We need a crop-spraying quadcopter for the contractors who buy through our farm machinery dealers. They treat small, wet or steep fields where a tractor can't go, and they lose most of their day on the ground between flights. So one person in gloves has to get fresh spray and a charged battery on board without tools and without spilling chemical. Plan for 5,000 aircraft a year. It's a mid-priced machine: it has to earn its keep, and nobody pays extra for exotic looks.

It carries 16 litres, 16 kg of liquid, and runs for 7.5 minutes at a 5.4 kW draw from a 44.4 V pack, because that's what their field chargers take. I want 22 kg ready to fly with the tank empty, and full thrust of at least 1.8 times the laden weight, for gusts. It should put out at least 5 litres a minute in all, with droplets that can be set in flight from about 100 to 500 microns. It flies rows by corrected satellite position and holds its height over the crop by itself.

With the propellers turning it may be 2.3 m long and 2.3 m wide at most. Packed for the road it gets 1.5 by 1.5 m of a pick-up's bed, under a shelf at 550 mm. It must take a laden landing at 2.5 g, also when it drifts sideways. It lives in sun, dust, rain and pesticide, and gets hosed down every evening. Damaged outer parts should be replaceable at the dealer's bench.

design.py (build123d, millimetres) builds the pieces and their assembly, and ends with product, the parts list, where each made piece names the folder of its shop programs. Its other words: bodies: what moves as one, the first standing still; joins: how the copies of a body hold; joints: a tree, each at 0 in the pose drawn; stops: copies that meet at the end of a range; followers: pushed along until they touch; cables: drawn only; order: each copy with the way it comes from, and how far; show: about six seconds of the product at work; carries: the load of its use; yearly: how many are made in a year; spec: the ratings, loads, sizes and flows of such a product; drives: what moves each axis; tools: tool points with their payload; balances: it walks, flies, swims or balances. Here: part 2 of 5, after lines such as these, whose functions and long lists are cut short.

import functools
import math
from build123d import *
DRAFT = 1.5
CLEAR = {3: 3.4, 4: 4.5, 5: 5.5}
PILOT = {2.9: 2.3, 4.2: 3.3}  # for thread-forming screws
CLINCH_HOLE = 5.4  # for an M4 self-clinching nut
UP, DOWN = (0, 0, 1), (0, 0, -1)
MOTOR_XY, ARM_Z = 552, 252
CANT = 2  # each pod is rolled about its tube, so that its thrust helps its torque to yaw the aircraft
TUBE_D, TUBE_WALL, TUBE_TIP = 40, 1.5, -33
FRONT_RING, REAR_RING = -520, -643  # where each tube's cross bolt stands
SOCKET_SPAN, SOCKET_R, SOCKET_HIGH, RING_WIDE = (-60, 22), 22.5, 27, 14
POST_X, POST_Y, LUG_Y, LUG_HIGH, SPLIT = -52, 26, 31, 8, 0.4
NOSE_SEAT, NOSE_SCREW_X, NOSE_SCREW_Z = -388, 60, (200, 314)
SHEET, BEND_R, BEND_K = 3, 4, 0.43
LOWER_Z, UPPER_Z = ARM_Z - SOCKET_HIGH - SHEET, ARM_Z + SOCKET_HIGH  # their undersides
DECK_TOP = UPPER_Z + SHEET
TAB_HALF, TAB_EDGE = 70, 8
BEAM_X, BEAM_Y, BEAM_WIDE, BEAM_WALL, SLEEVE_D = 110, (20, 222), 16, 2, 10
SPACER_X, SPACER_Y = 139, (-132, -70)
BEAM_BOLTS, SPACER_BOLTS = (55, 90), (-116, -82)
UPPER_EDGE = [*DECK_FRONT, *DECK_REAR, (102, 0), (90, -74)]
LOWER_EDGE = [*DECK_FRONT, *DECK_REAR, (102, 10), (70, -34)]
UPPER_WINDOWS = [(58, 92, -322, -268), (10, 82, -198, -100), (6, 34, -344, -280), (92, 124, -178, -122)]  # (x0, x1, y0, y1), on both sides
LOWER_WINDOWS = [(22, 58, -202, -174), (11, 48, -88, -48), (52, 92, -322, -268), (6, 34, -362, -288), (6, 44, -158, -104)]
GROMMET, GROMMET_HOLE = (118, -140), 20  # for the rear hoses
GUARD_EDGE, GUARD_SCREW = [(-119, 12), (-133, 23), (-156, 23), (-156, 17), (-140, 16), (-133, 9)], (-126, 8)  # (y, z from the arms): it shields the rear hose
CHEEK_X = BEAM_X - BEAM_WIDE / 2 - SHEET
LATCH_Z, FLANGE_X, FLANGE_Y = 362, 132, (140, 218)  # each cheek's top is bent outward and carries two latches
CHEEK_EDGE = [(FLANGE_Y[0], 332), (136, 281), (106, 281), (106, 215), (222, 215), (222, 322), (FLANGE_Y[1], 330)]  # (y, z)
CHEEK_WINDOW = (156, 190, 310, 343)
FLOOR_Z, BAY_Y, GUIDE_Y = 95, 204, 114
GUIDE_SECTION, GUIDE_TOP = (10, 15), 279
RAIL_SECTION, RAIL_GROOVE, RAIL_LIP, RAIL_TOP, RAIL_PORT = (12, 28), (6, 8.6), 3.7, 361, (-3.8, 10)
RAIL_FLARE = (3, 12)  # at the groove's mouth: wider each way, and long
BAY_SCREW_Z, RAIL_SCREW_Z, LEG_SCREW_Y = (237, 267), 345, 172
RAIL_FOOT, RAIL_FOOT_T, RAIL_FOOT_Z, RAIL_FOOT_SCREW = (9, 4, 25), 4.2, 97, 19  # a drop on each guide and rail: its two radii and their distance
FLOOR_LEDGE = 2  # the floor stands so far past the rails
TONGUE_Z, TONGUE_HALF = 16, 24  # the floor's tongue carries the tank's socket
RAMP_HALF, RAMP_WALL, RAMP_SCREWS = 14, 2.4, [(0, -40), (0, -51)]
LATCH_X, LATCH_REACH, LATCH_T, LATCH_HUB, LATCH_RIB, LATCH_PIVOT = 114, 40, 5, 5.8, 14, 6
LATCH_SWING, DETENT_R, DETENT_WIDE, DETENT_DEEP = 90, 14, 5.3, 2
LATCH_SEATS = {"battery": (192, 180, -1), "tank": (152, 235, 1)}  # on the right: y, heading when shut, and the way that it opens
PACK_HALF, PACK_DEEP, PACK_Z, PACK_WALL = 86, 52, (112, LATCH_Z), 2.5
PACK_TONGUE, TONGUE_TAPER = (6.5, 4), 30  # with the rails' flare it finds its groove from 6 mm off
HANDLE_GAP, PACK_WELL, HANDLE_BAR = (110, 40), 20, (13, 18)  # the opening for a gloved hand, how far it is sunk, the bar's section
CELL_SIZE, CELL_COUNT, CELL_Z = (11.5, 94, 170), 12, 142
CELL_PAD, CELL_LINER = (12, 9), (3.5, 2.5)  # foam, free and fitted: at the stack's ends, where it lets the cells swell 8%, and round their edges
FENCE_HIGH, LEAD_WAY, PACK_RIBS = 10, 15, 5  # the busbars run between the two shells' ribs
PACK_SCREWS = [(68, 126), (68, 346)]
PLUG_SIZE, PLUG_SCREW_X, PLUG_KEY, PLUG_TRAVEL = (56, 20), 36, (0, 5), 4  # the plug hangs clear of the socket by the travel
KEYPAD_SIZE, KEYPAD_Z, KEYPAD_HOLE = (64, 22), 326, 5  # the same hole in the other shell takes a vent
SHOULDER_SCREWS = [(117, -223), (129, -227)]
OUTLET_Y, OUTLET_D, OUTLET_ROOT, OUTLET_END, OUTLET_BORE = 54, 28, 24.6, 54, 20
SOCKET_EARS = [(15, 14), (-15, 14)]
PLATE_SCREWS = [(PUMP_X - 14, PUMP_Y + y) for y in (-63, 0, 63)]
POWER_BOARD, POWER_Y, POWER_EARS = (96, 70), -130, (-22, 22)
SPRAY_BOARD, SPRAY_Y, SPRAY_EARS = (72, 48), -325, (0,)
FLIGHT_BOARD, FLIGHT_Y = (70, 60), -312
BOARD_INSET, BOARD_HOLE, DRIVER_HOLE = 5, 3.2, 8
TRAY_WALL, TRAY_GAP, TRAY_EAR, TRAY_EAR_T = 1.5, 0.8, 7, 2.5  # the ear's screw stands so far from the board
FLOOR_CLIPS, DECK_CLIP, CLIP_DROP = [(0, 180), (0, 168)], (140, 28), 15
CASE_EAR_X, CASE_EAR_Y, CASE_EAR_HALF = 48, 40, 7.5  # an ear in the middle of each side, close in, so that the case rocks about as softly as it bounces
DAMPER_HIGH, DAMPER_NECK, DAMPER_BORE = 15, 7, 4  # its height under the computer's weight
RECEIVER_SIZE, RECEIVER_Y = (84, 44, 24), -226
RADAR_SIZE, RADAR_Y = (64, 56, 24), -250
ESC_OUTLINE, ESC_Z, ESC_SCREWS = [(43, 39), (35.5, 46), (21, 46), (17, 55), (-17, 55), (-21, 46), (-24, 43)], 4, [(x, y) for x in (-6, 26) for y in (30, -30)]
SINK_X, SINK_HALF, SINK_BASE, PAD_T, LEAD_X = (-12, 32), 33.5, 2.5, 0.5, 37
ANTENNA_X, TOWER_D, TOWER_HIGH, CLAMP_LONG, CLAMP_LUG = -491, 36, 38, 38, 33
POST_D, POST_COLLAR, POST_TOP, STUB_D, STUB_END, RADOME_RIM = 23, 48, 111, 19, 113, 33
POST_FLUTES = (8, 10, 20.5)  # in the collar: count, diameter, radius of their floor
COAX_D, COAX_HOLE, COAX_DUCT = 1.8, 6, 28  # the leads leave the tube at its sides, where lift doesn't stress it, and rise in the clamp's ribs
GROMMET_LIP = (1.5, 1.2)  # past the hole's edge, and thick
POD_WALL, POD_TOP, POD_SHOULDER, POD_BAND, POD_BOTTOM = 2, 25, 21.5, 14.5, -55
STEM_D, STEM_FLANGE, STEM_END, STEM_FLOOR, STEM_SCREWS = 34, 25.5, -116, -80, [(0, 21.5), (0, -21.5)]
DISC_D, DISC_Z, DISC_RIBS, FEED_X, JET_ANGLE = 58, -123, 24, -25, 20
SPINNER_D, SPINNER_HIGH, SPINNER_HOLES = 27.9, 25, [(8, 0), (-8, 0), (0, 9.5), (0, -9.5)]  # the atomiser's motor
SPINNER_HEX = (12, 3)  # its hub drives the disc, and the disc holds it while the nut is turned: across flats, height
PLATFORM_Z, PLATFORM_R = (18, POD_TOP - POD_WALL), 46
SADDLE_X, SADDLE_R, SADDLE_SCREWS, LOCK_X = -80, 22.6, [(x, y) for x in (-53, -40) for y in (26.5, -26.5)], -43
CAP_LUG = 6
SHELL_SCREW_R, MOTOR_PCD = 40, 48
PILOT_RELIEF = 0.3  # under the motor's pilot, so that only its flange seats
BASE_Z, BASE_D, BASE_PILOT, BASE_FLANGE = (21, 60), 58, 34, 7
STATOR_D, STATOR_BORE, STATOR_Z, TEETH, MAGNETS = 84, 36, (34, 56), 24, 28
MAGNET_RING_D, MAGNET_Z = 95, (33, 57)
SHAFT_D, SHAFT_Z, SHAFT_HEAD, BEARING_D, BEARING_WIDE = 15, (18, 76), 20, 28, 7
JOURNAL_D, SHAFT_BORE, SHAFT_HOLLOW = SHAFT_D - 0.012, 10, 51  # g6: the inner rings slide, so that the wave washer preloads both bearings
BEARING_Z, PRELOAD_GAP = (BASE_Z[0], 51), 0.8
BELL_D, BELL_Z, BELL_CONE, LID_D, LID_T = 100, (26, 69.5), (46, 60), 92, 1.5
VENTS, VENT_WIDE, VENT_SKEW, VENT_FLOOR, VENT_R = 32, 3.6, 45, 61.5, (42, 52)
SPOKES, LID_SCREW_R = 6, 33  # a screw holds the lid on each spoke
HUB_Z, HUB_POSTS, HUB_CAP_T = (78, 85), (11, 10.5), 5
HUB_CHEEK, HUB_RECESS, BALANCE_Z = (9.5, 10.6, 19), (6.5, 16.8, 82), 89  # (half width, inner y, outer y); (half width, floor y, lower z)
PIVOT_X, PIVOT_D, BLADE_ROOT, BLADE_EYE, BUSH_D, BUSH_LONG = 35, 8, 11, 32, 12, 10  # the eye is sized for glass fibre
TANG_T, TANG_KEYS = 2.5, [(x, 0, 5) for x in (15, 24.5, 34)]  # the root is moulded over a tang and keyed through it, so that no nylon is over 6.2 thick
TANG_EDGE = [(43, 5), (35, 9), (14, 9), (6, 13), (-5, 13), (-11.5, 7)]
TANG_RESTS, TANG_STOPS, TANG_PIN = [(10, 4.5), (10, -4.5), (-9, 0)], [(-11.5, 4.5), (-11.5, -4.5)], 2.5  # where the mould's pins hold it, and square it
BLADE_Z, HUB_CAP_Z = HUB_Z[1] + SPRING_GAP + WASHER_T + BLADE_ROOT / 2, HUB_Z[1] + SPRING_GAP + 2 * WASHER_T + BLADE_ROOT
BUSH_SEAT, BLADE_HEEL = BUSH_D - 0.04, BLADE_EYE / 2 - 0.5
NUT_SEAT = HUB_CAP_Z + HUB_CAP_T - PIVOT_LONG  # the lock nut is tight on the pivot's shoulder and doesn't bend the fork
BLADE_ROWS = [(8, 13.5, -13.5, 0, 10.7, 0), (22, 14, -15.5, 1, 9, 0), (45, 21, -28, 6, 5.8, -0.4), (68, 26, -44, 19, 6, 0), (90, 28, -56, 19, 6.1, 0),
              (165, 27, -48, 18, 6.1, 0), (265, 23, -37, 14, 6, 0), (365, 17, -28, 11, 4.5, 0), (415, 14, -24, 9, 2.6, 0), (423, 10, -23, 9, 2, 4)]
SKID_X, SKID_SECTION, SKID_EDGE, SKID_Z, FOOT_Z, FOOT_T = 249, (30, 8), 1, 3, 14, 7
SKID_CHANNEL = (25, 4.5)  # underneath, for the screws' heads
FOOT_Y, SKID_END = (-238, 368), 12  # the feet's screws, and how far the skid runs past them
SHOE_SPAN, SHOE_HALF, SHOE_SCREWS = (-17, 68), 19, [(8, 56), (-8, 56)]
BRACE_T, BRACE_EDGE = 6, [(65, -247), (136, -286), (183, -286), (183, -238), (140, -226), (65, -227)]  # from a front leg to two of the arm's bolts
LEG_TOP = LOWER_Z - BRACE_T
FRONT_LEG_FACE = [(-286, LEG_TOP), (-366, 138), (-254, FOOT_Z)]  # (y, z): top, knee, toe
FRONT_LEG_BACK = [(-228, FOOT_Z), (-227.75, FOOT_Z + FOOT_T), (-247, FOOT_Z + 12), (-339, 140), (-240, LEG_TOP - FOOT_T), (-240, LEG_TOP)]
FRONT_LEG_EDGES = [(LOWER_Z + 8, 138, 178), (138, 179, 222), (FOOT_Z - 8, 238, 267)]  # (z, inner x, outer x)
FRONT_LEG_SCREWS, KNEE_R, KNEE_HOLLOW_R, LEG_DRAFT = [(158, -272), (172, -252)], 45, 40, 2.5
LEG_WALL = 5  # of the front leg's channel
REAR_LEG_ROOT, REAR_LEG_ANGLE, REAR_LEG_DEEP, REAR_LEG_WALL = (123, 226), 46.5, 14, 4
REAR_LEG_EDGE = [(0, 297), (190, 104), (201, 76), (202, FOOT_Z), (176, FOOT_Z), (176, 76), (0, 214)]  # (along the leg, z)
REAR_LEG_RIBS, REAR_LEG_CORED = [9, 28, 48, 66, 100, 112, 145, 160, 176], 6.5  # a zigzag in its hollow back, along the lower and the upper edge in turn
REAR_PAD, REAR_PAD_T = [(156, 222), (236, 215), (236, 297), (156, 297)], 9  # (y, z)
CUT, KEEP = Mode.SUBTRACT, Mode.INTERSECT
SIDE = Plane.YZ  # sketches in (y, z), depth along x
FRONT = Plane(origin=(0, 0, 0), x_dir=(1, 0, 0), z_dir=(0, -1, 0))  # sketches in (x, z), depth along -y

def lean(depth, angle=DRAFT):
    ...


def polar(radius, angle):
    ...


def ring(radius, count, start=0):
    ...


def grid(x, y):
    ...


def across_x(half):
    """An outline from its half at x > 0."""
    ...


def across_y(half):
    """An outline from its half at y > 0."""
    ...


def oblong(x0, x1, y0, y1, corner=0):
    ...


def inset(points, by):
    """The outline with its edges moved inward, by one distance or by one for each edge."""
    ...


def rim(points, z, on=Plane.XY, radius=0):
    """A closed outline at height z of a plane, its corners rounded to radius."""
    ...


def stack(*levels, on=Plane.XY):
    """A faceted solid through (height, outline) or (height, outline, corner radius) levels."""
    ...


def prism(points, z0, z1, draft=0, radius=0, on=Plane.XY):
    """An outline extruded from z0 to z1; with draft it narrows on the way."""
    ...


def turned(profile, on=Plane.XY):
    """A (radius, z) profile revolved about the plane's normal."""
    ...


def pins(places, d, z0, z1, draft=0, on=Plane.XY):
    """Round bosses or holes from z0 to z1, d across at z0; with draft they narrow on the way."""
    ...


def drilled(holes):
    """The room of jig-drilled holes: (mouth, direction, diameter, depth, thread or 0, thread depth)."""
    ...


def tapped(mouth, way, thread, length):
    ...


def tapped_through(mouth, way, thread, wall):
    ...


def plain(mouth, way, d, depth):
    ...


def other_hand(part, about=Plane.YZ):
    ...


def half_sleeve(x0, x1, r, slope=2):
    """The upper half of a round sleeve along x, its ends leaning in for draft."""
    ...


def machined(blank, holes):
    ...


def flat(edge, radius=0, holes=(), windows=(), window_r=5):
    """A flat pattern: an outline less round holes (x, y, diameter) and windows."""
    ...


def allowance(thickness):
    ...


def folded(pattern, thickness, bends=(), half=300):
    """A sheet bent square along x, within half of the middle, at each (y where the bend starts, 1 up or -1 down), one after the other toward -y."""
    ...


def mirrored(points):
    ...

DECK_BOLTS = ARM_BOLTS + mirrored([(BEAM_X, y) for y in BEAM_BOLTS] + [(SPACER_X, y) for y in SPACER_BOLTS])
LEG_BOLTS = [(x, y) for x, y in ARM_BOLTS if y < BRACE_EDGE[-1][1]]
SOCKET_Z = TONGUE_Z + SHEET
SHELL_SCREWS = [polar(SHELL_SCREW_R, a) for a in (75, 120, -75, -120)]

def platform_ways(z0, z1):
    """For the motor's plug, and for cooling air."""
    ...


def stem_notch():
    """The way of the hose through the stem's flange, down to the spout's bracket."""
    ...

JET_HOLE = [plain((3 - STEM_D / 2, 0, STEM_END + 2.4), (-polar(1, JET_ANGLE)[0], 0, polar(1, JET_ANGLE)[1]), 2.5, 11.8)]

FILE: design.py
def stem_blank():
    r, top = STEM_D / 2, POD_BOTTOM
    with BuildPart() as stem:
        add(turned([(0, top), (STEM_FLANGE, top), (STEM_FLANGE - 0.2, top - 3), (r + 0.6, top - 3), (r - 0.1, STEM_END), (0, STEM_END)]))
        add(stack((top - 3, oblong(-r - 2, -r + 3, -4.8, 4.8)), (STEM_END, oblong(-r - 1.2, -r + 3, -4, 4))))  # rib behind the hose
        add(prism(oblong(r + 3, STEM_FLANGE + 0.1, -2.5, 2.5), top, top - 3))  # a flat for the gate
        add(prism(oblong(FEED_X - 4.5, -r + 1, -4.5, 4.5, 2), STEM_END + 3, STEM_END))
        with Locations((FEED_X, 0)):
            add(turned([(0, STEM_END + 1), (4.2, STEM_END + 1), (4.2, STEM_END + 3), (0, STEM_END + 3)]))
        add(stem_notch(), mode=CUT)
        with Locations((FEED_X, 0)):
            add(turned([(0, STEM_END + 3), (4.1, STEM_END + 3), (3.9, STEM_END + 11), (3.2, STEM_END + 11), (2.9, STEM_END + 21), (0, STEM_END + 21)]))  # for 6 mm hose
        add(prism(oblong(FEED_X + 2, -r + 0.5, -2.5, 2.5), STEM_END + 1, STEM_END + 10, 1))
        add(pins([(FEED_X, 0)], 3.8, STEM_END + 21, STEM_END + 4, 0.6), mode=CUT)
        add(pins([(0, 0)], STEM_D - 4, top, STEM_FLOOR + 3, 1), mode=CUT)
        add(pins([(0, 0)], STEM_D - 4, STEM_END, STEM_FLOOR, 0.6), mode=CUT)
        add(pins(SPINNER_HOLES, CLEAR[3], STEM_FLOOR, STEM_FLOOR + 3) + pins([(0, 0), (7.2, 7.2)], 6, STEM_FLOOR, STEM_FLOOR + 3), mode=CUT)
        add(pins(STEM_SCREWS, 3.2, top - 3, top), mode=CUT)
    return stem.part


def make_stem():
    return machined(stem_blank(), JET_HOLE)


SPINNER_NECK = SPINNER_HIGH - 1 + SPINNER_HEX[1]
SPINNER_SEAT = STEM_FLOOR - SPINNER_NECK
DISC_TOP = SPINNER_SEAT + SPINNER_HEX[1] - 0.4


def hexagon(flats):
    return ring(flats / math.sqrt(3), 6)


def make_disc():
    r, seat = DISC_D / 2, SPINNER_SEAT
    with BuildPart() as disc:
        add(turned([(3.05, DISC_TOP), (9.4, DISC_TOP), (10.5, seat - 1), (12, DISC_Z + 2), (r - 0.1, DISC_Z + 2), (r, DISC_Z), (9.8, DISC_Z), (8.5, seat - 3), (3.05, seat - 3)]))
        add(prism(hexagon(SPINNER_HEX[0] + 0.15), seat, DISC_TOP, -1), mode=CUT)
        with PolarLocations(0, DISC_RIBS):
            add(prism([(16, -0.5), (r - 0.4, -0.8), (r - 0.4, 0.8), (16, 0.5)], DISC_Z + 2, DISC_Z + 4))  # channels to the rim
    return disc.part


# ---------------------------------------------------------------- motor mount

def saddle(high, end=TUBE_TIP):
    """One half of the clamp on the tube's tip, with lugs of that height and a sleeve that runs to that end."""
    with BuildPart() as half:
        add(half_sleeve(SADDLE_X, end, SADDLE_R))
        add(prism(oblong(SADDLE_SCREWS[0][0] - 5, TUBE_TIP, -31, 31, 2), SPLIT, high, DRAFT))
        add(pins([(0, 0)], TUBE_D, SADDLE_X, TUBE_TIP, on=SIDE), mode=CUT)
    return half.part


MOUNT_WALL = (TUBE_TIP + 4, TUBE_TIP + 5)  # the inner face of the wall at the tube's tip: its foot and its top
MOUNT_HOLES = ([tapped_through((x, y, SPLIT), UP, 4, 7.6) for x, y in SADDLE_SCREWS] + [tapped_through((x, y, PLATFORM_Z[0]), UP, 3, 5) for x, y in SHELL_SCREWS + ESC_SCREWS])


def mount_bore():
    r = TUBE_D / 2
    return turned([(0, SADDLE_X - 30), (r, SADDLE_X - 30), (r, TUBE_TIP), (r - 2.5, TUBE_TIP + 0.1), (r - 2.5, MOUNT_WALL[1] + 1), (0, MOUNT_WALL[1] + 1)], SIDE)


def mount_blank():
    z0, z1 = PLATFORM_Z
    with BuildPart() as mount:
        add(pins([(0, 0)], 2 * PLATFORM_R, z0, z1, DRAFT))
        add(prism(oblong(-12, 12, -PLATFORM_R - 0.5, PLATFORM_R + 0.5), z0, z1, DRAFT))  # flats for the gate and the jig
        add(prism(across_y([(TUBE_TIP + 4.5, 30), (TUBE_TIP + 15, 50), (-60, 50)]), z0, z1, -2), mode=CUT)
        add(saddle(8, MOUNT_WALL[0]))
        add(stack((SPLIT, oblong(TUBE_TIP - 0.8, MOUNT_WALL[0], -31.3, 31.3)), (z1, oblong(TUBE_TIP, MOUNT_WALL[1], -30.5, 30.5))))  # the tube stops on this wall
        add(mount_bore(), mode=CUT)
        add(pins([(0, 0)], BASE_PILOT + 0.2, BASE_Z[0] - PILOT_RELIEF, z1, -2) + pins([(0, 0)], 24.5, z0, z1, -2), mode=CUT)
        add(pins(ring(MOTOR_PCD / 2, 4, 45), CLEAR[5], z0, z1, -2), mode=CUT)
        add(platform_ways(z1, z0), mode=CUT)
    return mount.part


def make_motor_mount():
    return machined(mount_blank(), MOUNT_HOLES)


LOCK_SEAT = 26
MOUNT_CAP_HOLES = [tapped_through((LOCK_X, 0, LOCK_SEAT), DOWN, 4, 6.2)]


def mount_cap_blank():
    with BuildPart() as cap:
        add(saddle(CAP_LUG))
        add(pins([(LOCK_X, 0)], 9, LOCK_SEAT, 21, -3))
        add(pins([(0, 0)], TUBE_D, SADDLE_X, TUBE_TIP, on=SIDE), mode=CUT)
        add(pins(SADDLE_SCREWS, CLEAR[4], SPLIT, CAP_LUG, -2), mode=CUT)
    return cap.part


def make_mount_cap():
    return machined(mount_cap_blank(), MOUNT_CAP_HOLES)


SINK_Z = ESC_Z + PAD_T
SINK_FLOOR = SINK_Z + SINK_BASE
SINK_FINS = [(y, 12.5 if abs(y) > 12 else PLATFORM_Z[0] - 1) for y in range(21, -22, -6)]  # (y, top): the outer ones pass under the motor's screws
SINK_SECTION = [(-SINK_HALF, SINK_Z), (SINK_HALF, SINK_Z), (SINK_HALF, PLATFORM_Z[0]), (SINK_HALF - 7, PLATFORM_Z[0]), (SINK_HALF - 7, SINK_FLOOR),
                *((y + dy, z) for y, top in SINK_FINS for dy, z in ((1, SINK_FLOOR), (0.7, top), (-0.7, top), (-1, SINK_FLOOR))),
                (7 - SINK_HALF, SINK_FLOOR), (7 - SINK_HALF, PLATFORM_Z[0]), (-SINK_HALF, PLATFORM_Z[0])]
SINK_HOLES = [plain((x, y, SINK_Z), UP, CLEAR[3], 16) for x, y in ESC_SCREWS]
PAD_EDGE = oblong(*SINK_X, -SINK_HALF - 1.5, SINK_HALF + 1.5)


def make_heat_sink():
    return machined(prism(SINK_SECTION, *SINK_X, on=SIDE), SINK_HOLES)


def thermal_pad_flat():
    return flat(PAD_EDGE, 1.5, [(x, y, CLEAR[3]) for x, y in ESC_SCREWS])


def make_thermal_pad():
    return folded(thermal_pad_flat(), PAD_T)


# ---------------------------------------------------------------- motor and propeller

BASE_SEAT, BASE_LIP = PLATFORM_Z[1], BEARING_Z[1] + BEARING_WIDE
BASE_OUTSIDE = [(BASE_PILOT / 2 - 0.4, BASE_Z[0]), (BASE_PILOT / 2, BASE_Z[0] + 0.4), (BASE_PILOT / 2, BASE_SEAT), (BASE_D / 2, BASE_SEAT), (BASE_D / 2, BASE_SEAT + BASE_FLANGE),
                (20, BASE_SEAT + BASE_FLANGE), (20, STATOR_Z[0]), (STATOR_BORE / 2 - 0.02, STATOR_Z[0]), (STATOR_BORE / 2 - 0.02, BASE_Z[1] - 0.8), (STATOR_BORE / 2 - 0.8, BASE_Z[1])]
BASE_INSIDE = [(BEARING_D / 2 + 0.5, BASE_Z[0]), (BEARING_D / 2, BASE_Z[0] + 0.5), (BEARING_D / 2, BASE_LIP), (12.5, BASE_LIP), (12.5, BASE_Z[1])]
BASE_HOLES = [tapped_through((x, y, BASE_SEAT), UP, 5, BASE_FLANGE) for x, y in ring(MOTOR_PCD / 2, 4, 45)]


def make_motor_base():
    return machined(turned(BASE_OUTSIDE + BASE_INSIDE[::-1]), BASE_HOLES)


SPACER_LONG, SPACER_D, SPACER_BORE = BEARING_Z[1] - BEARING_Z[0] - BEARING_WIDE, BEARING_D - 0.1, 25


def make_bearing_spacer():
    with BuildPart() as spacer:
        Cylinder(SPACER_D / 2, SPACER_LONG, align=(Align.CENTER, Align.CENTER, Align.MIN))
        Hole(SPACER_BORE / 2)
    return spacer.part


CIRCLIP_GROOVE = (14.3, BEARING_Z[0] - 1.1, BEARING_Z[0])  # DIN 471, 15 x 1
SHAFT_OUTSIDE = [(JOURNAL_D / 2 - 0.6, SHAFT_Z[0]), (JOURNAL_D / 2, SHAFT_Z[0] + 0.6), (JOURNAL_D / 2, BELL_Z[1]),
                 (SHAFT_HEAD / 2, BELL_Z[1]), (SHAFT_HEAD / 2, SHAFT_Z[1] - 0.6), (SHAFT_HEAD / 2 - 0.6, SHAFT_Z[1])]


def make_motor_shaft():
    d, z0, z1 = CIRCLIP_GROOVE
    with BuildPart() as shaft:
        add(turned([(0, SHAFT_Z[0]), *SHAFT_OUTSIDE, (0, SHAFT_Z[1])]))
        add(turned(oblong(d / 2, SHAFT_D, z0, z1)), mode=CUT)
        add(drilled([plain((0, 0, SHAFT_Z[0]), UP, SHAFT_BORE, SHAFT_HOLLOW)]), mode=CUT)
    return shaft.part


BELL_HOLES = [tapped_through((x, y, BELL_Z[1]), DOWN, 4, 8) for x, y in grid(*HUB_POSTS)]
LID_SCREWS = ring(LID_SCREW_R, SPOKES, 180 / SPOKES)
BELL_SEAT, BELL_TOP = MAGNET_RING_D / 2 + 0.02, 3
SPOKE_HOLES = [tapped_through((x, y, BELL_Z[1]), DOWN, 3, BELL_TOP) for x, y in LID_SCREWS]
BELL_HUB, BELL_BORE = BASE_LIP + PRELOAD_GAP, SHAFT_D + 0.03  # bonded on the shaft, under its head
BELL_STOCK = 0.5  # on the faces that are turned


def bell_blank(stock=BELL_STOCK):
    (z0, z1), (top_r, knee), seat = BELL_Z, BELL_CONE, BELL_SEAT
    bore = [(seat - stock + 0.4, z0), (seat, z0 + 0.4), (seat, MAGNET_Z[1]), (46.2, MAGNET_Z[1])] if not stock else [(seat - stock, z0), (46.4, MAGNET_Z[1] - stock)]
    hub = [(BELL_BORE / 2 - stock, BELL_HUB - stock), (BELL_BORE / 2 - 1.8 * stock, z1)]
    with BuildPart() as bell:
        add(turned([(BELL_D / 2, z0), *bore, (46.1, knee), (42.8, z1 - BELL_TOP), (20, z1 - BELL_TOP), (19.5, z1 - 8), (10, z1 - 8), (9.5, BELL_HUB - stock), *hub, (top_r, z1), (BELL_D / 2 - 0.6, knee)]))
        with PolarLocations(0, SPOKES):
            add(prism([polar(24, -20), polar(39, -24), polar(39, 0), polar(39, 24), polar(24, 20)], z1, z1 - BELL_TOP, 3, radius=2), mode=CUT)  # between the spokes
    return bell.part


def vent_line():
    """The ends of one vent's middle line, which crosses the bell's cone askew."""
    side = -BELL_CONE[0] * math.sin(math.radians(VENT_SKEW))
    return [(math.sqrt(r * r - side * side), side) for r in VENT_R]


def make_bell():
    with BuildPart() as bell:
        add(bell_blank(0))
        with BuildSketch(Plane.XY.offset(VENT_FLOOR)):
            with PolarLocations(0, VENTS):
                add(SlotArc(Edge.make_line(*vent_line()), VENT_WIDE, mode=Mode.PRIVATE))
        extrude(amount=BELL_Z[1] - VENT_FLOOR, mode=CUT)  # the vanes between them fan the windings
        add(drilled(BELL_HOLES + SPOKE_HOLES), mode=CUT)
    return bell.part


LID_HOLES = [(0, 0, SHAFT_HEAD + 0.2), *((x, y, CLEAR[4]) for x, y in grid(*HUB_POSTS)), *((x, y, CLEAR[3]) for x, y in LID_SCREWS)]


def fan_lid_flat():
    with BuildSketch() as sketch:
        Circle(LID_D / 2)
        for x, y, d in LID_HOLES:
            with Locations((x, y)):
                Circle(d / 2, mode=CUT)
    return sketch.sketch


def make_fan_lid():
    return folded(fan_lid_flat(), LID_T)


HUB_EDGE = across_x([(0, 17), (15, 17), (24, 11), (44, 13), (49, 6), (49, -6), (44, -13), (24, -11), (15, -17), (0, -17)][1:-1])
HUB_FOOT = BELL_Z[1] + LID_T
HUB_HOLES = [plain((x, 0, HUB_Z[1]), DOWN, PIVOT_D + 0.1, HUB_Z[1] - HUB_Z[0] + 1) for x in (PIVOT_X, -PIVOT_X)]
# Washers under the two screws in the hub's cheeks balance the propeller
BALANCE_SEATS = [((0, s * (HUB_RECESS[1] - lean(BALANCE_Z - HUB_RECESS[2], 2)), BALANCE_Z), (0, -s, -lean(1, 2))) for s in (1, -1)]
HUB_HOLES += [tapped_through(mouth, tuple(Vector(way).normalized()), 5, 5.6) for mouth, way in BALANCE_SEATS]


def hub_blank():
    foot, (half, inner, outer), (wide, floor, sill) = HUB_FOOT, HUB_CHEEK, HUB_RECESS
    with BuildPart() as hub:
        add(prism(HUB_EDGE, *HUB_Z, 2, radius=4))
        add(pins([(0, 0)], 28, HUB_Z[0], foot, 3) + pins(grid(*HUB_POSTS), 10, HUB_Z[0], foot, 3))
        add(pins(grid(*HUB_POSTS), 9.5, HUB_Z[1], HUB_CAP_Z, 2))
        with PolarLocations(0, 2):
            add(prism(oblong(-half, half, inner, outer), HUB_Z[0], HUB_CAP_Z, 2))
            add(prism(oblong(-wide, wide, floor, outer + 1), sill, HUB_CAP_Z, -2), mode=CUT)
            add(prism([(PIVOT_X + x, y) for x, y in ring(6.1, 6)], HUB_Z[0], NUT_SEAT, 3), mode=CUT)  # keeps the pivot's nut from turning
        add(turned([(0, foot), (SHAFT_HEAD / 2 + 0.1, foot), (SHAFT_HEAD / 2 + 0.4, HUB_Z[1]), (0, HUB_Z[1])]), mode=CUT)
        add(pins(grid(*HUB_POSTS), 4.3, HUB_Z[0], HUB_CAP_Z, -1) + pins(grid(*HUB_POSTS), 4.3, HUB_Z[0], foot, -2), mode=CUT)
    return hub.part


def make_hub():
    return machined(hub_blank(), HUB_HOLES)


HUB_CAP_HOLES = [plain((x, 0, HUB_CAP_T), DOWN, PIVOT_D + 0.1, HUB_CAP_T + 2) for x in (PIVOT_X, -PIVOT_X)]


def hub_cap_blank():
    with BuildPart() as cap:
        add(prism(HUB_EDGE, 0, HUB_CAP_T, 2, radius=4))
        add(pins([(0, 0)], 12, 0, HUB_CAP_T, -4) + pins(grid(*HUB_POSTS), 4.3, 0, HUB_CAP_T, -3), mode=CUT)
    return cap.part


def make_hub_cap():
    return machined(hub_cap_blank(), HUB_CAP_HOLES)


def blade_section(x, front, back, twist, thick, rise):
    """The aerofoil at x: its upper and lower points from the leading to the trailing edge, which both keep a land."""
    turn, sides = math.radians(twist), []
    camber, oval = 0.04 * (front - back) * min(twist / 6, 1), max(0, 1 - x / BLADE_ROWS[2][0])  # the neck is oval and blends into the aerofoil
    for way in (1, -1):
        points = []
        for t in (0, 0.03, 0.12, 0.3, 0.55, 0.8, 1):
            fullness = math.sqrt(t) * (2.6 * (1 - oval) * (1 - t) + 2 * oval * math.sqrt(1 - t))
            u, v = front - t * (front - back), 4 * camber * t * (1 - t) - 0.7 * camber + way * (0.5 + (thick / 2 - 0.5) * fullness)
            points.append(Vector(x, u * math.cos(turn), rise + u * math.sin(turn) + v))
        sides.append(points)
    return sides


def blade_spans():
    """The rows of the blade's three smooth stretches: up to the corner of the trailing edge, on to the tip, and the winglet."""
    widest = min(range(len(BLADE_ROWS)), key=lambda k: BLADE_ROWS[k][2])
    return BLADE_ROWS[:widest + 1], BLADE_ROWS[widest:-1], BLADE_ROWS[-2:]


def chord_spline(points):
    return Edge.make_spline(points, parameters=[0, 0.8, 2, 4, 6.5, 9, 11])


def aerofoil(row):
    upper, lower = blade_section(*row)
    return Wire([chord_spline(upper), Edge.make_line(upper[-1], lower[-1]), chord_spline(lower), Edge.make_line(lower[0], upper[0])])


def blade_tang_flat():
    return flat(across_y(TANG_EDGE), 4, [(0, 0, BUSH_SEAT), *TANG_KEYS])


@functools.cache
def make_blade_tang():
    return folded(blade_tang_flat(), TANG_T)


TANG_PLACE = Pos(0, 0, -TANG_T / 2)


@functools.cache
def make_ccw_blade():
    with BuildPart() as blade:
        with BuildSketch():
            Circle(BLADE_EYE / 2)
            split(bisect_by=SIDE.offset(-BLADE_HEEL))  # a flat for the gate
        extrude(amount=BLADE_ROOT / 2, both=True, taper=DRAFT)
        for rows in blade_spans():
            add(Solid.make_loft([aerofoil(row) for row in rows]))
        Hole(BUSH_SEAT / 2)  # for the bush
        add(make_blade_tang().moved(TANG_PLACE), mode=CUT)
        for places, start, way in ((TANG_RESTS, TANG_T / 2, 1), (TANG_RESTS[:2], -TANG_T / 2, -1), (TANG_STOPS, -0.3, -1)):
            add(pins(places, TANG_PIN, start, way * BLADE_ROOT, -1), mode=CUT)
    return blade.part


def make_cw_blade():
    return other_hand(make_ccw_blade(), Plane.XZ)

# ---------------------------------------------------------------- arms and antennas

def arm_holes(ring_x):
    """The cross bolt's hole, and a locking hole for each hand of cant: the tube is turned over for the other."""
    holes = [plain((ring_x, 0, TUBE_D / 2), DOWN, CLEAR[5], TUBE_D + 2)]
    for s in (1, -1):
        z, y = polar(1, CANT)
        holes.append(plain((LOCK_X, y * TUBE_D / 2, s * z * TUBE_D / 2), (0, -y, -s * z), 4.2, 4))
    return holes + [plain((ANTENNA_X, s * TUBE_D / 2, 0), (0, -s, 0), COAX_HOLE, 4) for s in (1, -1) if ring_x == REAR_RING]


def arm_tube(ring_x):
    with BuildPart() as tube:
        with BuildSketch(SIDE.offset(TUBE_TIP)):
            Circle(TUBE_D / 2)
            Circle(TUBE_D / 2 - TUBE_WALL, mode=CUT)
        extrude(amount=ring_x + SOCKET_SPAN[0] - TUBE_TIP)
        add(drilled(arm_holes(ring_x)), mode=CUT)
    return tube.part


def make_front_arm():
    return arm_tube(FRONT_RING)


def make_rear_arm():
    return arm_tube(REAR_RING)


SOCKET_POSTS, SOCKET_LUGS = [(POST_X, POST_Y), (POST_X, -POST_Y)], [(0, LUG_Y), (0, -LUG_Y)]


def make_arm_socket():
    with BuildPart() as half:
        add(half_sleeve(*SOCKET_SPAN, SOCKET_R))
        add(half_sleeve(-RING_WIDE / 2, RING_WIDE / 2, SOCKET_HIGH - 0.6))
        add(pins([(0, 0)], 12, SOCKET_HIGH, SOCKET_R - 3, -2))
        add(prism(oblong(POST_X - 3, POST_X + 3, -POST_Y, POST_Y), SPLIT, SOCKET_HIGH, 2))
        add(pins(SOCKET_POSTS, 13, SPLIT, SOCKET_HIGH, DRAFT))
        add(prism(oblong(-5.5, 5.5, -LUG_Y - 5, LUG_Y + 5), SPLIT, LUG_HIGH, 2, radius=4))
        add(pins([(0, 0)], TUBE_D, SOCKET_SPAN[0] - 1, SOCKET_SPAN[1] + 1, on=SIDE), mode=CUT)
        add(pins(SOCKET_POSTS, 5.3, SPLIT, SOCKET_HIGH, -1.2) + pins([(0, 0)], 5.3, 18, SOCKET_HIGH, -2) + pins(SOCKET_LUGS, CLEAR[4], SPLIT, LUG_HIGH, -2), mode=CUT)
    return half.part


CLAMP_EAR = 5.5


def coax_duct(grown=0):
    """The lead's way from the tube's sides over its top."""
    edge = across_x([(COAX_DUCT, SPLIT), (COAX_DUCT - 0.3, 12), (19, 25), (0, 25.2)])
    return prism(inset(edge, [-grown] * (len(edge) - 1) + [0]), -1.4 - grown, 1.4 + grown, on=SIDE) & prism(oblong(-1.4 - grown, 1.4 + grown, -40, 40), SPLIT, 30, 0.6)


def grommet_seats():
    """The grommets' lips lie in them, and set the clamp upright."""
    return pins([(0, 0)], COAX_HOLE + 2 * GROMMET_LIP[0], -TUBE_D / 2 - GROMMET_LIP[1], TUBE_D / 2 + GROMMET_LIP[1], on=FRONT)[0]


def make_antenna_clamp():
    r = TOWER_D / 2
    with BuildPart() as clamp:
        add(half_sleeve(-CLAMP_LONG / 2 - 1, CLAMP_LONG / 2 + 1, TUBE_D / 2 + 3))
        add(turned([(0, 5), (r + 0.7, 5), (r + 0.3, RADOME_RIM), (r, RADOME_RIM), (r - 0.1, TOWER_HIGH), (0, TOWER_HIGH)]))
        add(prism(oblong(-7, 7, -CLAMP_LUG - 4.5, CLAMP_LUG + 4.5), SPLIT, CLAMP_EAR, DRAFT, radius=4))
        add(coax_duct(1.8))
        with BuildPart(mode=CUT):
            add(pins([(0, 0)], TOWER_D - 5, TOWER_HIGH, 10, 1))
            add(pins([(0, 0)], TUBE_D + 6, -r, r, on=SIDE), mode=CUT)
        add([*pins([(0, 0)], TUBE_D, -CLAMP_LONG, CLAMP_LONG, on=SIDE), coax_duct(), grommet_seats()], mode=CUT)
        add(pins([(0, CLAMP_LUG), (0, -CLAMP_LUG)], CLEAR[3], SPLIT, CLAMP_EAR, -1), mode=CUT)
    return clamp.part


def radome_mouth():
    """The seat of a radome over the clamp's tower and the antenna's foot, from the inside out."""
    r = TOWER_D / 2
    return [(r - 2, TOWER_HIGH + 1.5), (r - 0.05, TOWER_HIGH + 1.5), (r + 0.07, RADOME_RIM)]


def make_antenna_post():
    r, (flutes, d, floor) = POST_D / 2, POST_FLUTES
    with BuildPart() as post:
        add(turned([*radome_mouth(), (20, RADOME_RIM), (20.3, POST_COLLAR), (21.5, POST_COLLAR), (21.3, 57), (r + 0.6, 67), (r, POST_TOP - 0.6), (r - 0.6, POST_TOP), (0, POST_TOP),
                    (0, POST_TOP - 2), (r - 2, POST_TOP - 2), (r - 1.4, 66), (15.7, 58.5)]))
        add(pins(ring(floor + d / 2, flutes), d, POST_COLLAR, POST_TOP, -DRAFT), mode=CUT)
    return post.part


def make_antenna_stub():
    r = STUB_D / 2
    with BuildPart() as stub:
        add(turned([*radome_mouth(), (20, RADOME_RIM), (19.8, 41), (r + 0.5, 44), (r - 0.3, STUB_END - 0.6), (r - 0.9, STUB_END), (0, STUB_END),
                    (0, STUB_END - 2), (r - 2.3, STUB_END - 2), (r - 1.5, 42)]))
    return stub.part


# ---------------------------------------------------------------- centre frame

TAB_BEND = NOSE_SEAT + SHEET + BEND_R


def board_holes(size):
    return grid(size[0] / 2 - BOARD_INSET, size[1] / 2 - BOARD_INSET)


def tray_ears(size, ears):
    return mirrored([(size[0] / 2 + TRAY_EAR, y) for y in ears])


CASE_EARS = [(CASE_EAR_X, 0), (0, CASE_EAR_Y), (-CASE_EAR_X, 0), (0, -CASE_EAR_Y)]
DAMPERS = [(x, FLIGHT_Y + y) for x, y in CASE_EARS]
RECEIVER_SCREWS = mirrored([(RECEIVER_SIZE[0] / 2 + 6, RECEIVER_Y)])
RADAR_SCREWS = mirrored([(RADAR_SIZE[0] / 2 + 6, RADAR_Y)])
TRAY_SCREWS = [(x, y + dy) for size, y, ears in ((POWER_BOARD, POWER_Y, POWER_EARS), (SPRAY_BOARD, SPRAY_Y, SPRAY_EARS)) for x, dy in tray_ears(size, ears)]


def deck_flat(edge, windows, tab_rise, holes=()):
    """A deck with its tab for the nose laid flat; tab_rise: the tab's screws from the end of the bend."""
    screw_y = TAB_BEND - allowance(SHEET) - tab_rise
    outline = across_x([(TAB_HALF, screw_y - TAB_EDGE), (TAB_HALF, TAB_BEND + 10), *edge])
    round_holes = [(x, y, CLEAR[5]) for x, y in DECK_BOLTS] + [(x, y, CLEAR[4]) for x, y in mirrored([(NOSE_SCREW_X, screw_y)])] + [*holes]
    return flat(outline, 4, round_holes, [oblong(s * x0, s * x1, y0, y1) for x0, x1, y0, y1 in windows for s in (1, -1)], 8)


def through(places, thread, thickness=SHEET):
    return [tapped_through((x, y, thickness), DOWN, thread, thickness) for x, y in places]


UPPER_HOLES = through(RECEIVER_SCREWS + mirrored(SHOULDER_SCREWS), 3)
LOWER_HOLES = through(TRAY_SCREWS + RADAR_SCREWS + mirrored([DECK_CLIP]), 3)


def upper_deck_flat():
    covered = [(x, y) for x, y in TRAY_SCREWS if not any(x0 < abs(x) < x1 and y0 < y < y1 for x0, x1, y0, y1 in UPPER_WINDOWS)]
    holes = [(x, y, d) for places, d in ((DAMPERS, DAMPER_NECK), (covered, DRIVER_HOLE)) for x, y in places]  # a driver reaches every tray's screws
    return deck_flat(UPPER_EDGE, UPPER_WINDOWS, NOSE_SCREW_Z[1] - DECK_TOP - BEND_R, holes)


def lower_deck_flat():
    holes = [(x, y, d) for places, d in ((PLATE_SCREWS, CLINCH_HOLE), ([GROMMET], GROMMET_HOLE)) for x, y in mirrored(places)] + [(x, y, CLEAR[4]) for x, y in RAMP_SCREWS]
    return deck_flat(LOWER_EDGE, LOWER_WINDOWS, LOWER_Z - BEND_R - NOSE_SCREW_Z[0], holes)


def make_upper_deck():
    return machined(folded(upper_deck_flat(), SHEET, [(TAB_BEND, 1)]), UPPER_HOLES)


def make_lower_deck():
    return machined(folded(lower_deck_flat(), SHEET, [(TAB_BEND, -1)]), LOWER_HOLES)


BEAM_SECTION = oblong(-BEAM_WIDE / 2, BEAM_WIDE / 2, -SOCKET_HIGH, SOCKET_HIGH, 1)
BEAM_VOIDS = [oblong(BEAM_WALL - BEAM_WIDE / 2, BEAM_WIDE / 2 - BEAM_WALL, s, s * (SOCKET_HIGH - BEAM_WALL), 1) for s in (1, -1)]
BEAM_HOLES = [plain((0, y, SOCKET_HIGH), DOWN, CLEAR[5], 2 * SOCKET_HIGH + 2) for y in BEAM_BOLTS]
CROSS_SCREWS = [(y, z) for y in (GUIDE_Y, LEG_SCREW_Y, BAY_Y) for z in BAY_SCREW_Z]
# A sleeve round each cross screw goes in through the outer wall and stops on the inner one
BEAM_HOLES += [plain((BEAM_WIDE / 2, y, z - ARM_Z), (-1, 0, 0), d, depth) for y, z in CROSS_SCREWS for d, depth in ((CLEAR[5], BEAM_WIDE + 2), (SLEEVE_D + 0.1, 2 * BEAM_WALL))]
GUARD_SCREWS = across_y([GUARD_SCREW])
SPACER_HOLES = [plain((0, y, SOCKET_HIGH), DOWN, CLEAR[5], 2 * SOCKET_HIGH + 2) for y in SPACER_BOLTS]
SPACER_HOLES += [tapped_through((BEAM_WIDE / 2, y, z), (-1, 0, 0), 3, BEAM_WALL) for y, z in GUARD_SCREWS]


def beam(span, holes):
    with BuildPart() as length:
        add(prism(BEAM_SECTION, -span[0], -span[1], on=FRONT))
        add([prism(void, -span[0], -span[1], on=FRONT) for void in BEAM_VOIDS], mode=CUT)
        add(drilled(holes), mode=CUT)
    return length.part


def make_side_beam():
    return beam(BEAM_Y, BEAM_HOLES)


def make_deck_spacer():
    return beam(SPACER_Y, SPACER_HOLES)


def hose_guard_flat():
    return flat(across_y(GUARD_EDGE), 2, [(y, z, CLEAR[3]) for y, z in GUARD_SCREWS])


def make_hose_guard():
    return folded(hose_guard_flat(), SHEET)


# ---------------------------------------------------------------- battery bay and battery

CHEEK_BEND = SHEET + BEND_R - LATCH_Z  # a cheek's flat lies with its y downward and its outer face up


def cheek_flat(hand):
    end = CHEEK_BEND - allowance(SHEET) - (FLANGE_X - CHEEK_X - SHEET - BEND_R)
    edge = [*((-hand * y, -z) for y, z in CHEEK_EDGE), *((-hand * y, end) for y in FLANGE_Y[::-1])]
    holes = [(-hand * y, -z, CLEAR[5]) for y, z in (*CROSS_SCREWS, (BAY_Y, RAIL_SCREW_Z))]
    return flat(edge, 3, holes, [[(-hand * y, -z) for y, z in oblong(*CHEEK_WINDOW)]])


def detent_angle(shut, way):
    """Where a latch's plunger stands, seen from its pivot."""
    return shut + 180 + way * LATCH_SWING / 2


DETENTS = [(LATCH_X + dx, y + dy) for y, shut, way in LATCH_SEATS.values() for dx, dy in [polar(DETENT_R, detent_angle(shut, way))]]


def flange_holes(hand):
    def mouth(x, y):
        return -hand * y, -LATCH_Z, x - CHEEK_X

    return [plain(mouth(LATCH_X, y), (0, 1, 0), 5, SHEET + 1) for y, *_ in LATCH_SEATS.values()] + [tapped_through(mouth(x, y), (0, 1, 0), 5, SHEET) for x, y in DETENTS]


def bay_cheek(hand):
    return machined(folded(cheek_flat(hand), SHEET, [(CHEEK_BEND, 1)]), flange_holes(hand))


def make_right_cheek():
    return bay_cheek(1)


def make_left_cheek():
    return bay_cheek(-1)


# Guides and rails lie against the cheek's inner face, x = 0, and stand on the bay's floor.
BAY_BOTTOM = FLOOR_Z + SHEET
RAIL_FOOT_MOUTH = (0, 0, RAIL_FOOT_Z + RAIL_FOOT_SCREW)
GUIDE_HOLES = [tapped_through((0, 0, z), (-1, 0, 0), 5, GUIDE_SECTION[0]) for z in BAY_SCREW_Z] + [tapped((-GUIDE_SECTION[0] / 2, 0, BAY_BOTTOM), UP, 4, 11)]
GUIDE_HOLES.append(tapped(RAIL_FOOT_MOUTH, (-1, 0, 0), 3, 6))
RAIL_FLOOR = RAIL_GROOVE[0] - RAIL_SECTION[0]
RAIL_OUTLINE = across_y([(0, RAIL_SECTION[1] / 2), (2 * RAIL_PORT[0], RAIL_SECTION[1] / 2), (2 * RAIL_PORT[0] - 1, RAIL_GROOVE[1] / 2 + RAIL_LIP), (-RAIL_SECTION[0], RAIL_GROOVE[1] / 2 + RAIL_LIP),
                         (-RAIL_SECTION[0], RAIL_GROOVE[1] / 2), (RAIL_FLOOR, RAIL_GROOVE[1] / 2)])
RAIL_PORTS = [(RAIL_PORT[0], s * RAIL_PORT[1]) for s in (1, -1)]
RAIL_HOLES = [tapped_through((0, 0, z), (-1, 0, 0), 5, 6) for z in (*BAY_SCREW_Z, RAIL_SCREW_Z)] + [tapped((x, y, BAY_BOTTOM), UP, 4, 11) for x, y in RAIL_PORTS]
RAIL_HOLES.append(tapped_through(RAIL_FOOT_MOUTH, (-1, 0, 0), 3, -RAIL_FLOOR))


def make_tank_guide():
    return machined(prism(oblong(-GUIDE_SECTION[0], 0, -GUIDE_SECTION[1] / 2, GUIDE_SECTION[1] / 2), BAY_BOTTOM, GUIDE_TOP), GUIDE_HOLES)


def make_battery_rail():
    half, (wider, long) = RAIL_GROOVE[1] / 2, RAIL_FLARE
    with BuildPart() as rail:
        add(prism(RAIL_OUTLINE, BAY_BOTTOM, RAIL_TOP))
        add(prism(across_x([(half, RAIL_TOP - long), (half + wider, RAIL_TOP)]), RAIL_FLOOR, -RAIL_SECTION[0], on=SIDE), mode=CUT)
        add(drilled(RAIL_HOLES), mode=CUT)
    return rail.part


def drop(big, small, long):
    """A drop's outline: two arcs, so far apart along y, and their tangents."""
    angle = math.degrees(math.asin((big - small) / long))
    (x0, y0), (x1, y1) = polar(big, angle), polar(small, angle)
    return Face(Wire([Edge.make_three_point_arc((-x0, y0), (0, -big), (x0, y0)), Edge.make_line((x0, y0), (x1, long + y1)),
                      Edge.make_three_point_arc((x1, long + y1), (0, long + small), (-x1, long + y1)), Edge.make_line((-x1, long + y1), (-x0, y0))]))


def make_rail_foot():
    big, deep, under = RAIL_FOOT[0], FLOOR_LEDGE + 0.2, FLOOR_Z - RAIL_FOOT_Z
    with BuildPart() as foot:
        extrude(drop(*RAIL_FOOT), RAIL_FOOT_T, UP, taper=10)
        extrude(drop(big - 2.5, 4, 10), deep, UP, taper=3, mode=CUT)  # cored
        add(prism(oblong(-big - 1, big + 1, under - 0.3, under + SHEET + 0.3), 0, deep, DRAFT), mode=CUT)  # the floor's edge keeps it from turning
        add(pins([(0, RAIL_FOOT_SCREW)], CLEAR[3], 0, RAIL_FOOT_T, 1), mode=CUT)
    return foot.part


FLOOR_SCREWS = mirrored([(CHEEK_X - GUIDE_SECTION[0] / 2, GUIDE_Y), *((CHEEK_X + x, BAY_Y + y) for x, y in RAIL_PORTS)])
FLOOR_DROP = 118  # where the tongue turns down, behind the tank
FLOOR_BENDS = [(FLOOR_DROP, -1), (FLOOR_DROP - allowance(SHEET) - (FLOOR_Z - TONGUE_Z - SHEET - 2 * BEND_R), 1)]
TONGUE_ROOT = FLOOR_DROP - SHEET - 2 * BEND_R
PLUG_SCREWS = mirrored([(PLUG_SCREW_X, BAY_Y)])
FLOOR_HOLES = through(FLOOR_CLIPS, 3) + [tapped_through((x, OUTLET_Y + y, SOCKET_Z - FLOOR_Z), DOWN, 3, SHEET) for x, y in SOCKET_EARS]


def bay_floor_flat():
    end = FLOOR_BENDS[1][0] - allowance(SHEET) - (TONGUE_ROOT - OUTLET_Y + 14)
    edge = [(TONGUE_HALF, end), (TONGUE_HALF, FLOOR_DROP + 10), (76, FLOOR_DROP + 10), (84, GUIDE_Y - 7), (CHEEK_X + FLOOR_LEDGE, GUIDE_Y - 7), (CHEEK_X + FLOOR_LEDGE, BAY_Y + 16)]
    holes = [(x, y, d) for places, d in ((FLOOR_SCREWS, CLEAR[4]), (PLUG_SCREWS, CLINCH_HOLE)) for x, y in places]
    return flat(across_x(edge), 3, holes, [oblong(s * 8, s * 84, 140, 182) for s in (1, -1)], 10)


def make_bay_floor():
    return machined(folded(bay_floor_flat(), SHEET, FLOOR_BENDS, TONGUE_HALF + 1), FLOOR_HOLES)


LATCH_BEVEL = 1.2  # its underside's edge rides up on the battery


def make_latch():
    tail, ends = DETENT_R + DETENT_WIDE / 2 + 2, [180 + s * LATCH_SWING / 2 for s in (1, -1)]
    edge = across_y([(LATCH_REACH, 3.5), (LATCH_REACH - 4, 7), (6, 10), polar(tail + 0.8, 113), polar(tail + 0.8, 140), polar(tail + 0.8, 167)])
    with BuildPart() as latch:
        add(stack((0, inset(edge, [1.5 * LATCH_BEVEL * (a[0] > 0 and b[0] > 0) + 0.1 for a, b in zip(edge, [*edge[1:], edge[0]])])), (LATCH_BEVEL, edge), (LATCH_T, inset(edge, 0.15))))
        add(pins([(0, 0)], 13, LATCH_T - 1, LATCH_HUB, DRAFT))
        add(stack((LATCH_T - 1, oblong(6.2, LATCH_REACH - 1.5, -2, 2)), (LATCH_RIB, oblong(9, LATCH_REACH - 3, -1.6, 1.6))))  # for the thumb
        with BuildSketch():
            SlotArc(Edge.make_three_point_arc(polar(DETENT_R, ends[0]), (-DETENT_R, 0), polar(DETENT_R, ends[1])), DETENT_WIDE)
        extrude(amount=DETENT_DEEP, mode=CUT)
        with Locations(*(polar(DETENT_R, end) for end in ends)):
            add(turned([(0, DETENT_DEEP), (1.4, DETENT_DEEP), (0.5, DETENT_DEEP + 0.9), (0, DETENT_DEEP + 0.9)]), mode=CUT)
        add(pins([(0, 0)], LATCH_PIVOT + 0.2, 0, LATCH_HUB, -0.5), mode=CUT)
    return latch.part


STACK_HALF = CELL_COUNT * CELL_SIZE[0] / 2
MANAGER_Z = CELL_Z + CELL_SIZE[2] + 8


def pack_wells(grown=0):
    return pins(PACK_SCREWS, 8.6 + 2 * grown, 3 - grown, PACK_DEEP + 1, -0.6)


def pack_notch():
    return prism(oblong(-PLUG_SIZE[0] / 2, PLUG_SIZE[0] / 2, PACK_Z[0] - 2, PACK_Z[0] + PACK_WALL + 1), 0, PLUG_SIZE[1] / 2, 1)


PACK_EDGE = across_x([(PACK_HALF, PACK_Z[0]), (PACK_HALF, PACK_Z[1]), (HANDLE_GAP[0] / 2, PACK_Z[1]), (HANDLE_GAP[0] / 2, PACK_Z[1] - PACK_WELL)])


def pack_body(wall):
    """The outside of one half of the case, or with a wall the room in it."""
    with BuildSketch(mode=Mode.PRIVATE) as edge:
        add(Face(rim(PACK_EDGE, 0, radius=8)))
        offset(amount=-wall)
    return extrude(edge.sketch, PACK_DEEP - wall, UP, taper=1, mode=Mode.PRIVATE)


def pack_handle():
    (wide, high), (bar, thick) = HANDLE_GAP, HANDLE_BAR
    half, under = wide / 2, PACK_Z[1] - PACK_WELL + high
    arch = across_x([(half + bar, PACK_Z[1] - 9), (half + bar, under + 3), (half + 3, under + bar)]) + across_x([(half + 0.3, PACK_Z[1] - 9), (half + 0.3, under - 5), (half - 5, under)])[::-1]
    with BuildPart() as handle:
        add(stack((0, arch), (thick / 2 - 2.5, inset(arch, 0.2)), (thick / 2, inset(arch, 2.2))))
        add(prism(inset(arch, [12 if a[1] == b[1] < under else PACK_WALL for a, b in zip(arch, [*arch[1:], arch[0]])]), 0, thick / 2 - PACK_WALL, 6), mode=CUT)
    return handle.part


def make_battery_shell():
    """One half of the case, lying on its rim; y is the height. Two of them close face to face on a bead of sealant."""
    (reach, thick), (z0, z1), ends, liner = PACK_TONGUE, PACK_Z, STACK_HALF + CELL_PAD[1], CELL_LINER[1]
    floor, pilots, side = PACK_DEEP - PACK_WALL, [(-x, y) for x, y in PACK_SCREWS], PACK_HALF - PACK_WALL + 0.5
    boss_x, boss_y = PACK_SCREWS[0]
    with BuildPart() as room:
        add(pack_body(PACK_WALL))
        for y in (CELL_Z - liner - 1, CELL_Z + CELL_SIZE[2] + liner + 1):  # fences under and over the cells
            add(prism(oblong(-side, side, y - 1, y + 1), floor, floor - FENCE_HIGH - liner, 0.6), mode=CUT)
        for s in (1, -1):
            for k in range(PACK_RIBS):  # they back the foam at the stack's ends
                y = CELL_Z + (k + 0.5) * CELL_SIZE[2] / PACK_RIBS
                add(prism(oblong(s * ends, s * (side + 0.5), y - 1, y + 1), floor, LEAD_WAY, 0.6), mode=CUT)
            for edge in (oblong(s * (boss_x - 1.1), s * (boss_x + 1.1), z0 + 1, boss_y), oblong(s * boss_x, s * (side + 0.5), boss_y - 1.1, boss_y + 1.1)):  # they box the corner that stands on a seat
                add(prism(edge, floor, 0, 0.6), mode=CUT)
        add(pins(PACK_SCREWS, 12.6, 0, floor, -0.6) + pins(pilots, 8, 0, floor, -0.5), mode=CUT)
    with BuildPart() as shell:
        add(pack_body(0))
        rows = (z0 + 9, 2, 0.8), (z0 + 9 + TONGUE_TAPER, reach, thick), (z1 - 9.2, reach, thick), (z1 - 9, reach, 0.8)
        tongue = stack(*((y, [(side, 0), (PACK_HALF + out, 0), (PACK_HALF + out - 0.1, high), (side, high)]) for y, out, high in rows),
                       on=Plane(origin=(0, 0, 0), x_dir=(-1, 0, 0), z_dir=(0, 1, 0)))
        add([tongue, tongue.mirror(Plane.YZ)])
        add(pack_handle())
        add(room.part, mode=CUT)
        add(pack_wells() + pins(PACK_SCREWS, CLEAR[4], 0, 3) + pins(pilots, PILOT[4.2], 0, 16, 0.5), mode=CUT)
        add(pins(pilots, 4.4, 19, PACK_DEEP, -0.6) + pins([(0, KEYPAD_Z)], KEYPAD_HOLE, floor, PACK_DEEP), mode=CUT)
        add(pack_notch(), mode=CUT)
    return shell.part


# ---------------------------------------------------------------- landing gear

def leg_brace_flat():
    return flat(BRACE_EDGE, 5, [(x, y, CLEAR[5]) for x, y in LEG_BOLTS + FRONT_LEG_SCREWS if x > 0])


def make_leg_brace():
    return folded(leg_brace_flat(), BRACE_T)


def front_leg_width(wall):
    edge = [(inner, z) for z, inner, _ in FRONT_LEG_EDGES] + [(outer, z) for z, _, outer in FRONT_LEG_EDGES[::-1]]
    return prism(inset(edge, wall), 220, 380, LEG_DRAFT, on=FRONT)


FRONT_LEG_HOLES = [tapped_through((x, y, LEG_TOP), DOWN, 5, FOOT_T) for x, y in FRONT_LEG_SCREWS] + [tapped_through((SKID_X, FOOT_Y[0], FOOT_Z), UP, 5, FOOT_T + 0.5)]


def front_leg_pocket():
    top, knee, toe = FRONT_LEG_FACE
    edge = inset([top, knee, toe, (-200, FOOT_Z - 3), (-200, LEG_TOP + 6)], [LEG_WALL, LEG_WALL, FOOT_T + 0.5, 0, FOOT_T])
    with BuildPart() as pocket:
        with BuildSketch(SIDE) as side:
            Polygon(*edge, align=None)
            fillet(side.vertices().sort_by(Axis.X)[0], KNEE_R - LEG_WALL)
        extrude(amount=300)
        add(front_leg_width(LEG_WALL - 0.5), mode=KEEP)
    return pocket.part


@functools.cache
def front_leg_blank():
    with BuildPart() as leg:
        with BuildSketch(SIDE) as side:
            Polygon(*FRONT_LEG_FACE, *FRONT_LEG_BACK, align=None)
            fillet(side.vertices().sort_by(Axis.X)[1], KNEE_HOLLOW_R)
            fillet(side.vertices().sort_by(Axis.X)[0], KNEE_R)
        extrude(amount=300)
        add(front_leg_width(0), mode=KEEP)
        add(front_leg_pocket(), mode=CUT)
    return leg.part


def make_right_front_leg():
    return machined(front_leg_blank(), FRONT_LEG_HOLES)


def make_left_front_leg():
    return other_hand(make_right_front_leg())


REAR_LEG = Plane(origin=(*REAR_LEG_ROOT, 0), x_dir=(*polar(1, REAR_LEG_ANGLE), 0), z_dir=(*polar(1, REAR_LEG_ANGLE - 90), 0))  # its outer face
PAD_X = BEAM_X + BEAM_WIDE / 2
LEG_SCREWS = [(y, z) for y in (LEG_SCREW_Y, BAY_Y) for z in BAY_SCREW_Z]
PAD_FACE = PAD_X + REAR_PAD_T
REAR_LEG_HOLES = [plain((PAD_FACE, y, z), (-1, 0, 0), CLEAR[5], REAR_PAD_T + 2) for y, z in LEG_SCREWS] + [tapped_through((SKID_X, FOOT_Y[1], FOOT_Z), UP, 5, FOOT_T + 1)]


def rear_leg_pockets():
    top, knee, *foot, hollow, root = REAR_LEG_EDGE
    edges, wall, rib = [(root, hollow), (top, knee)], REAR_LEG_WALL, 1.1
    zigzag = [(along, a[1] + (b[1] - a[1]) * along / b[0]) for along, (a, b) in zip(REAR_LEG_RIBS, edges * len(REAR_LEG_RIBS))]
    corner = REAR_LEG_CORED, top[1] + (knee[1] - top[1]) * REAR_LEG_CORED / knee[0]
    cells = [inset([zigzag[0], corner, *zigzag[1:3]], [0, wall, rib, 2 * wall]), *(inset(zigzag[k:k + 3], [rib, rib, wall]) for k in range(1, len(zigzag) - 2))]
    cells.append(inset([zigzag[-2], knee, *foot, hollow], [wall, wall, wall, FOOT_T + 1, wall, rib]))
    return [prism(cell, -REAR_LEG_DEEP, -wall, 3, 2, REAR_LEG) for cell in cells]


@functools.cache
def rear_leg_blank():  # a landing at 2.5 g that drifts any way, 250 N up and 125 N along the ground, gives 106 MPa at most
    slope = lean(REAR_LEG_DEEP, 3)
    with BuildPart() as leg:
        add(stack((-REAR_LEG_DEEP, REAR_LEG_EDGE), (0, inset(REAR_LEG_EDGE, [slope, slope, slope, 0, slope, slope, 0])), on=REAR_LEG))
        top = max(leg.faces(), key=lambda face: face.normal_at().Z)
        add(prism(oblong(0, PAD_X, 100, 300), 0, 320), mode=CUT)
        add(stack((PAD_X, REAR_PAD), (PAD_FACE, inset(REAR_PAD, [1.2, 0, 1.2, 1.2])), on=SIDE).split(Plane(top.center(), z_dir=top.normal_at()), keep=Keep.BOTTOM))
        add(rear_leg_pockets(), mode=CUT)
    return leg.part


def make_right_rear_leg():
    return machined(rear_leg_blank(), REAR_LEG_HOLES)


def make_left_rear_leg():
    return other_hand(make_right_rear_leg())


SKID_SPAN = (FOOT_Y[0] - SKID_END, FOOT_Y[1] + SKID_END)
SKID_TOP = SKID_Z + SKID_SECTION[1]
SKID_WEB = SKID_Z + SKID_CHANNEL[1]
SKID_OUTLINE = across_x([(SKID_CHANNEL[0] / 2 - SKID_EDGE, SKID_WEB), (SKID_CHANNEL[0] / 2, SKID_WEB - SKID_EDGE), (SKID_CHANNEL[0] / 2, SKID_Z),
                         *oblong(0, SKID_SECTION[0] / 2, SKID_Z, SKID_TOP, SKID_EDGE)[1:5]])
SKID_HOLES = [plain((0, y, SKID_TOP), DOWN, CLEAR[5], 10) for y in FOOT_Y]
SKID_HOLES += [tapped_through((x, y + way * dy, SKID_TOP), DOWN, 4, SKID_TOP - SKID_WEB) for y, way in zip(FOOT_Y, (1, -1)) for x, dy in SHOE_SCREWS]


def make_skid():
    return machined(prism(SKID_OUTLINE, -SKID_SPAN[0], -SKID_SPAN[1], on=FRONT), SKID_HOLES)


def shoe_channel():
    half = SKID_SECTION[0] / 2 + 0.1
    return prism(oblong(-half, half, -SKID_END - 0.5, SHOE_SPAN[1] + 2), SKID_TOP, -1, -1)
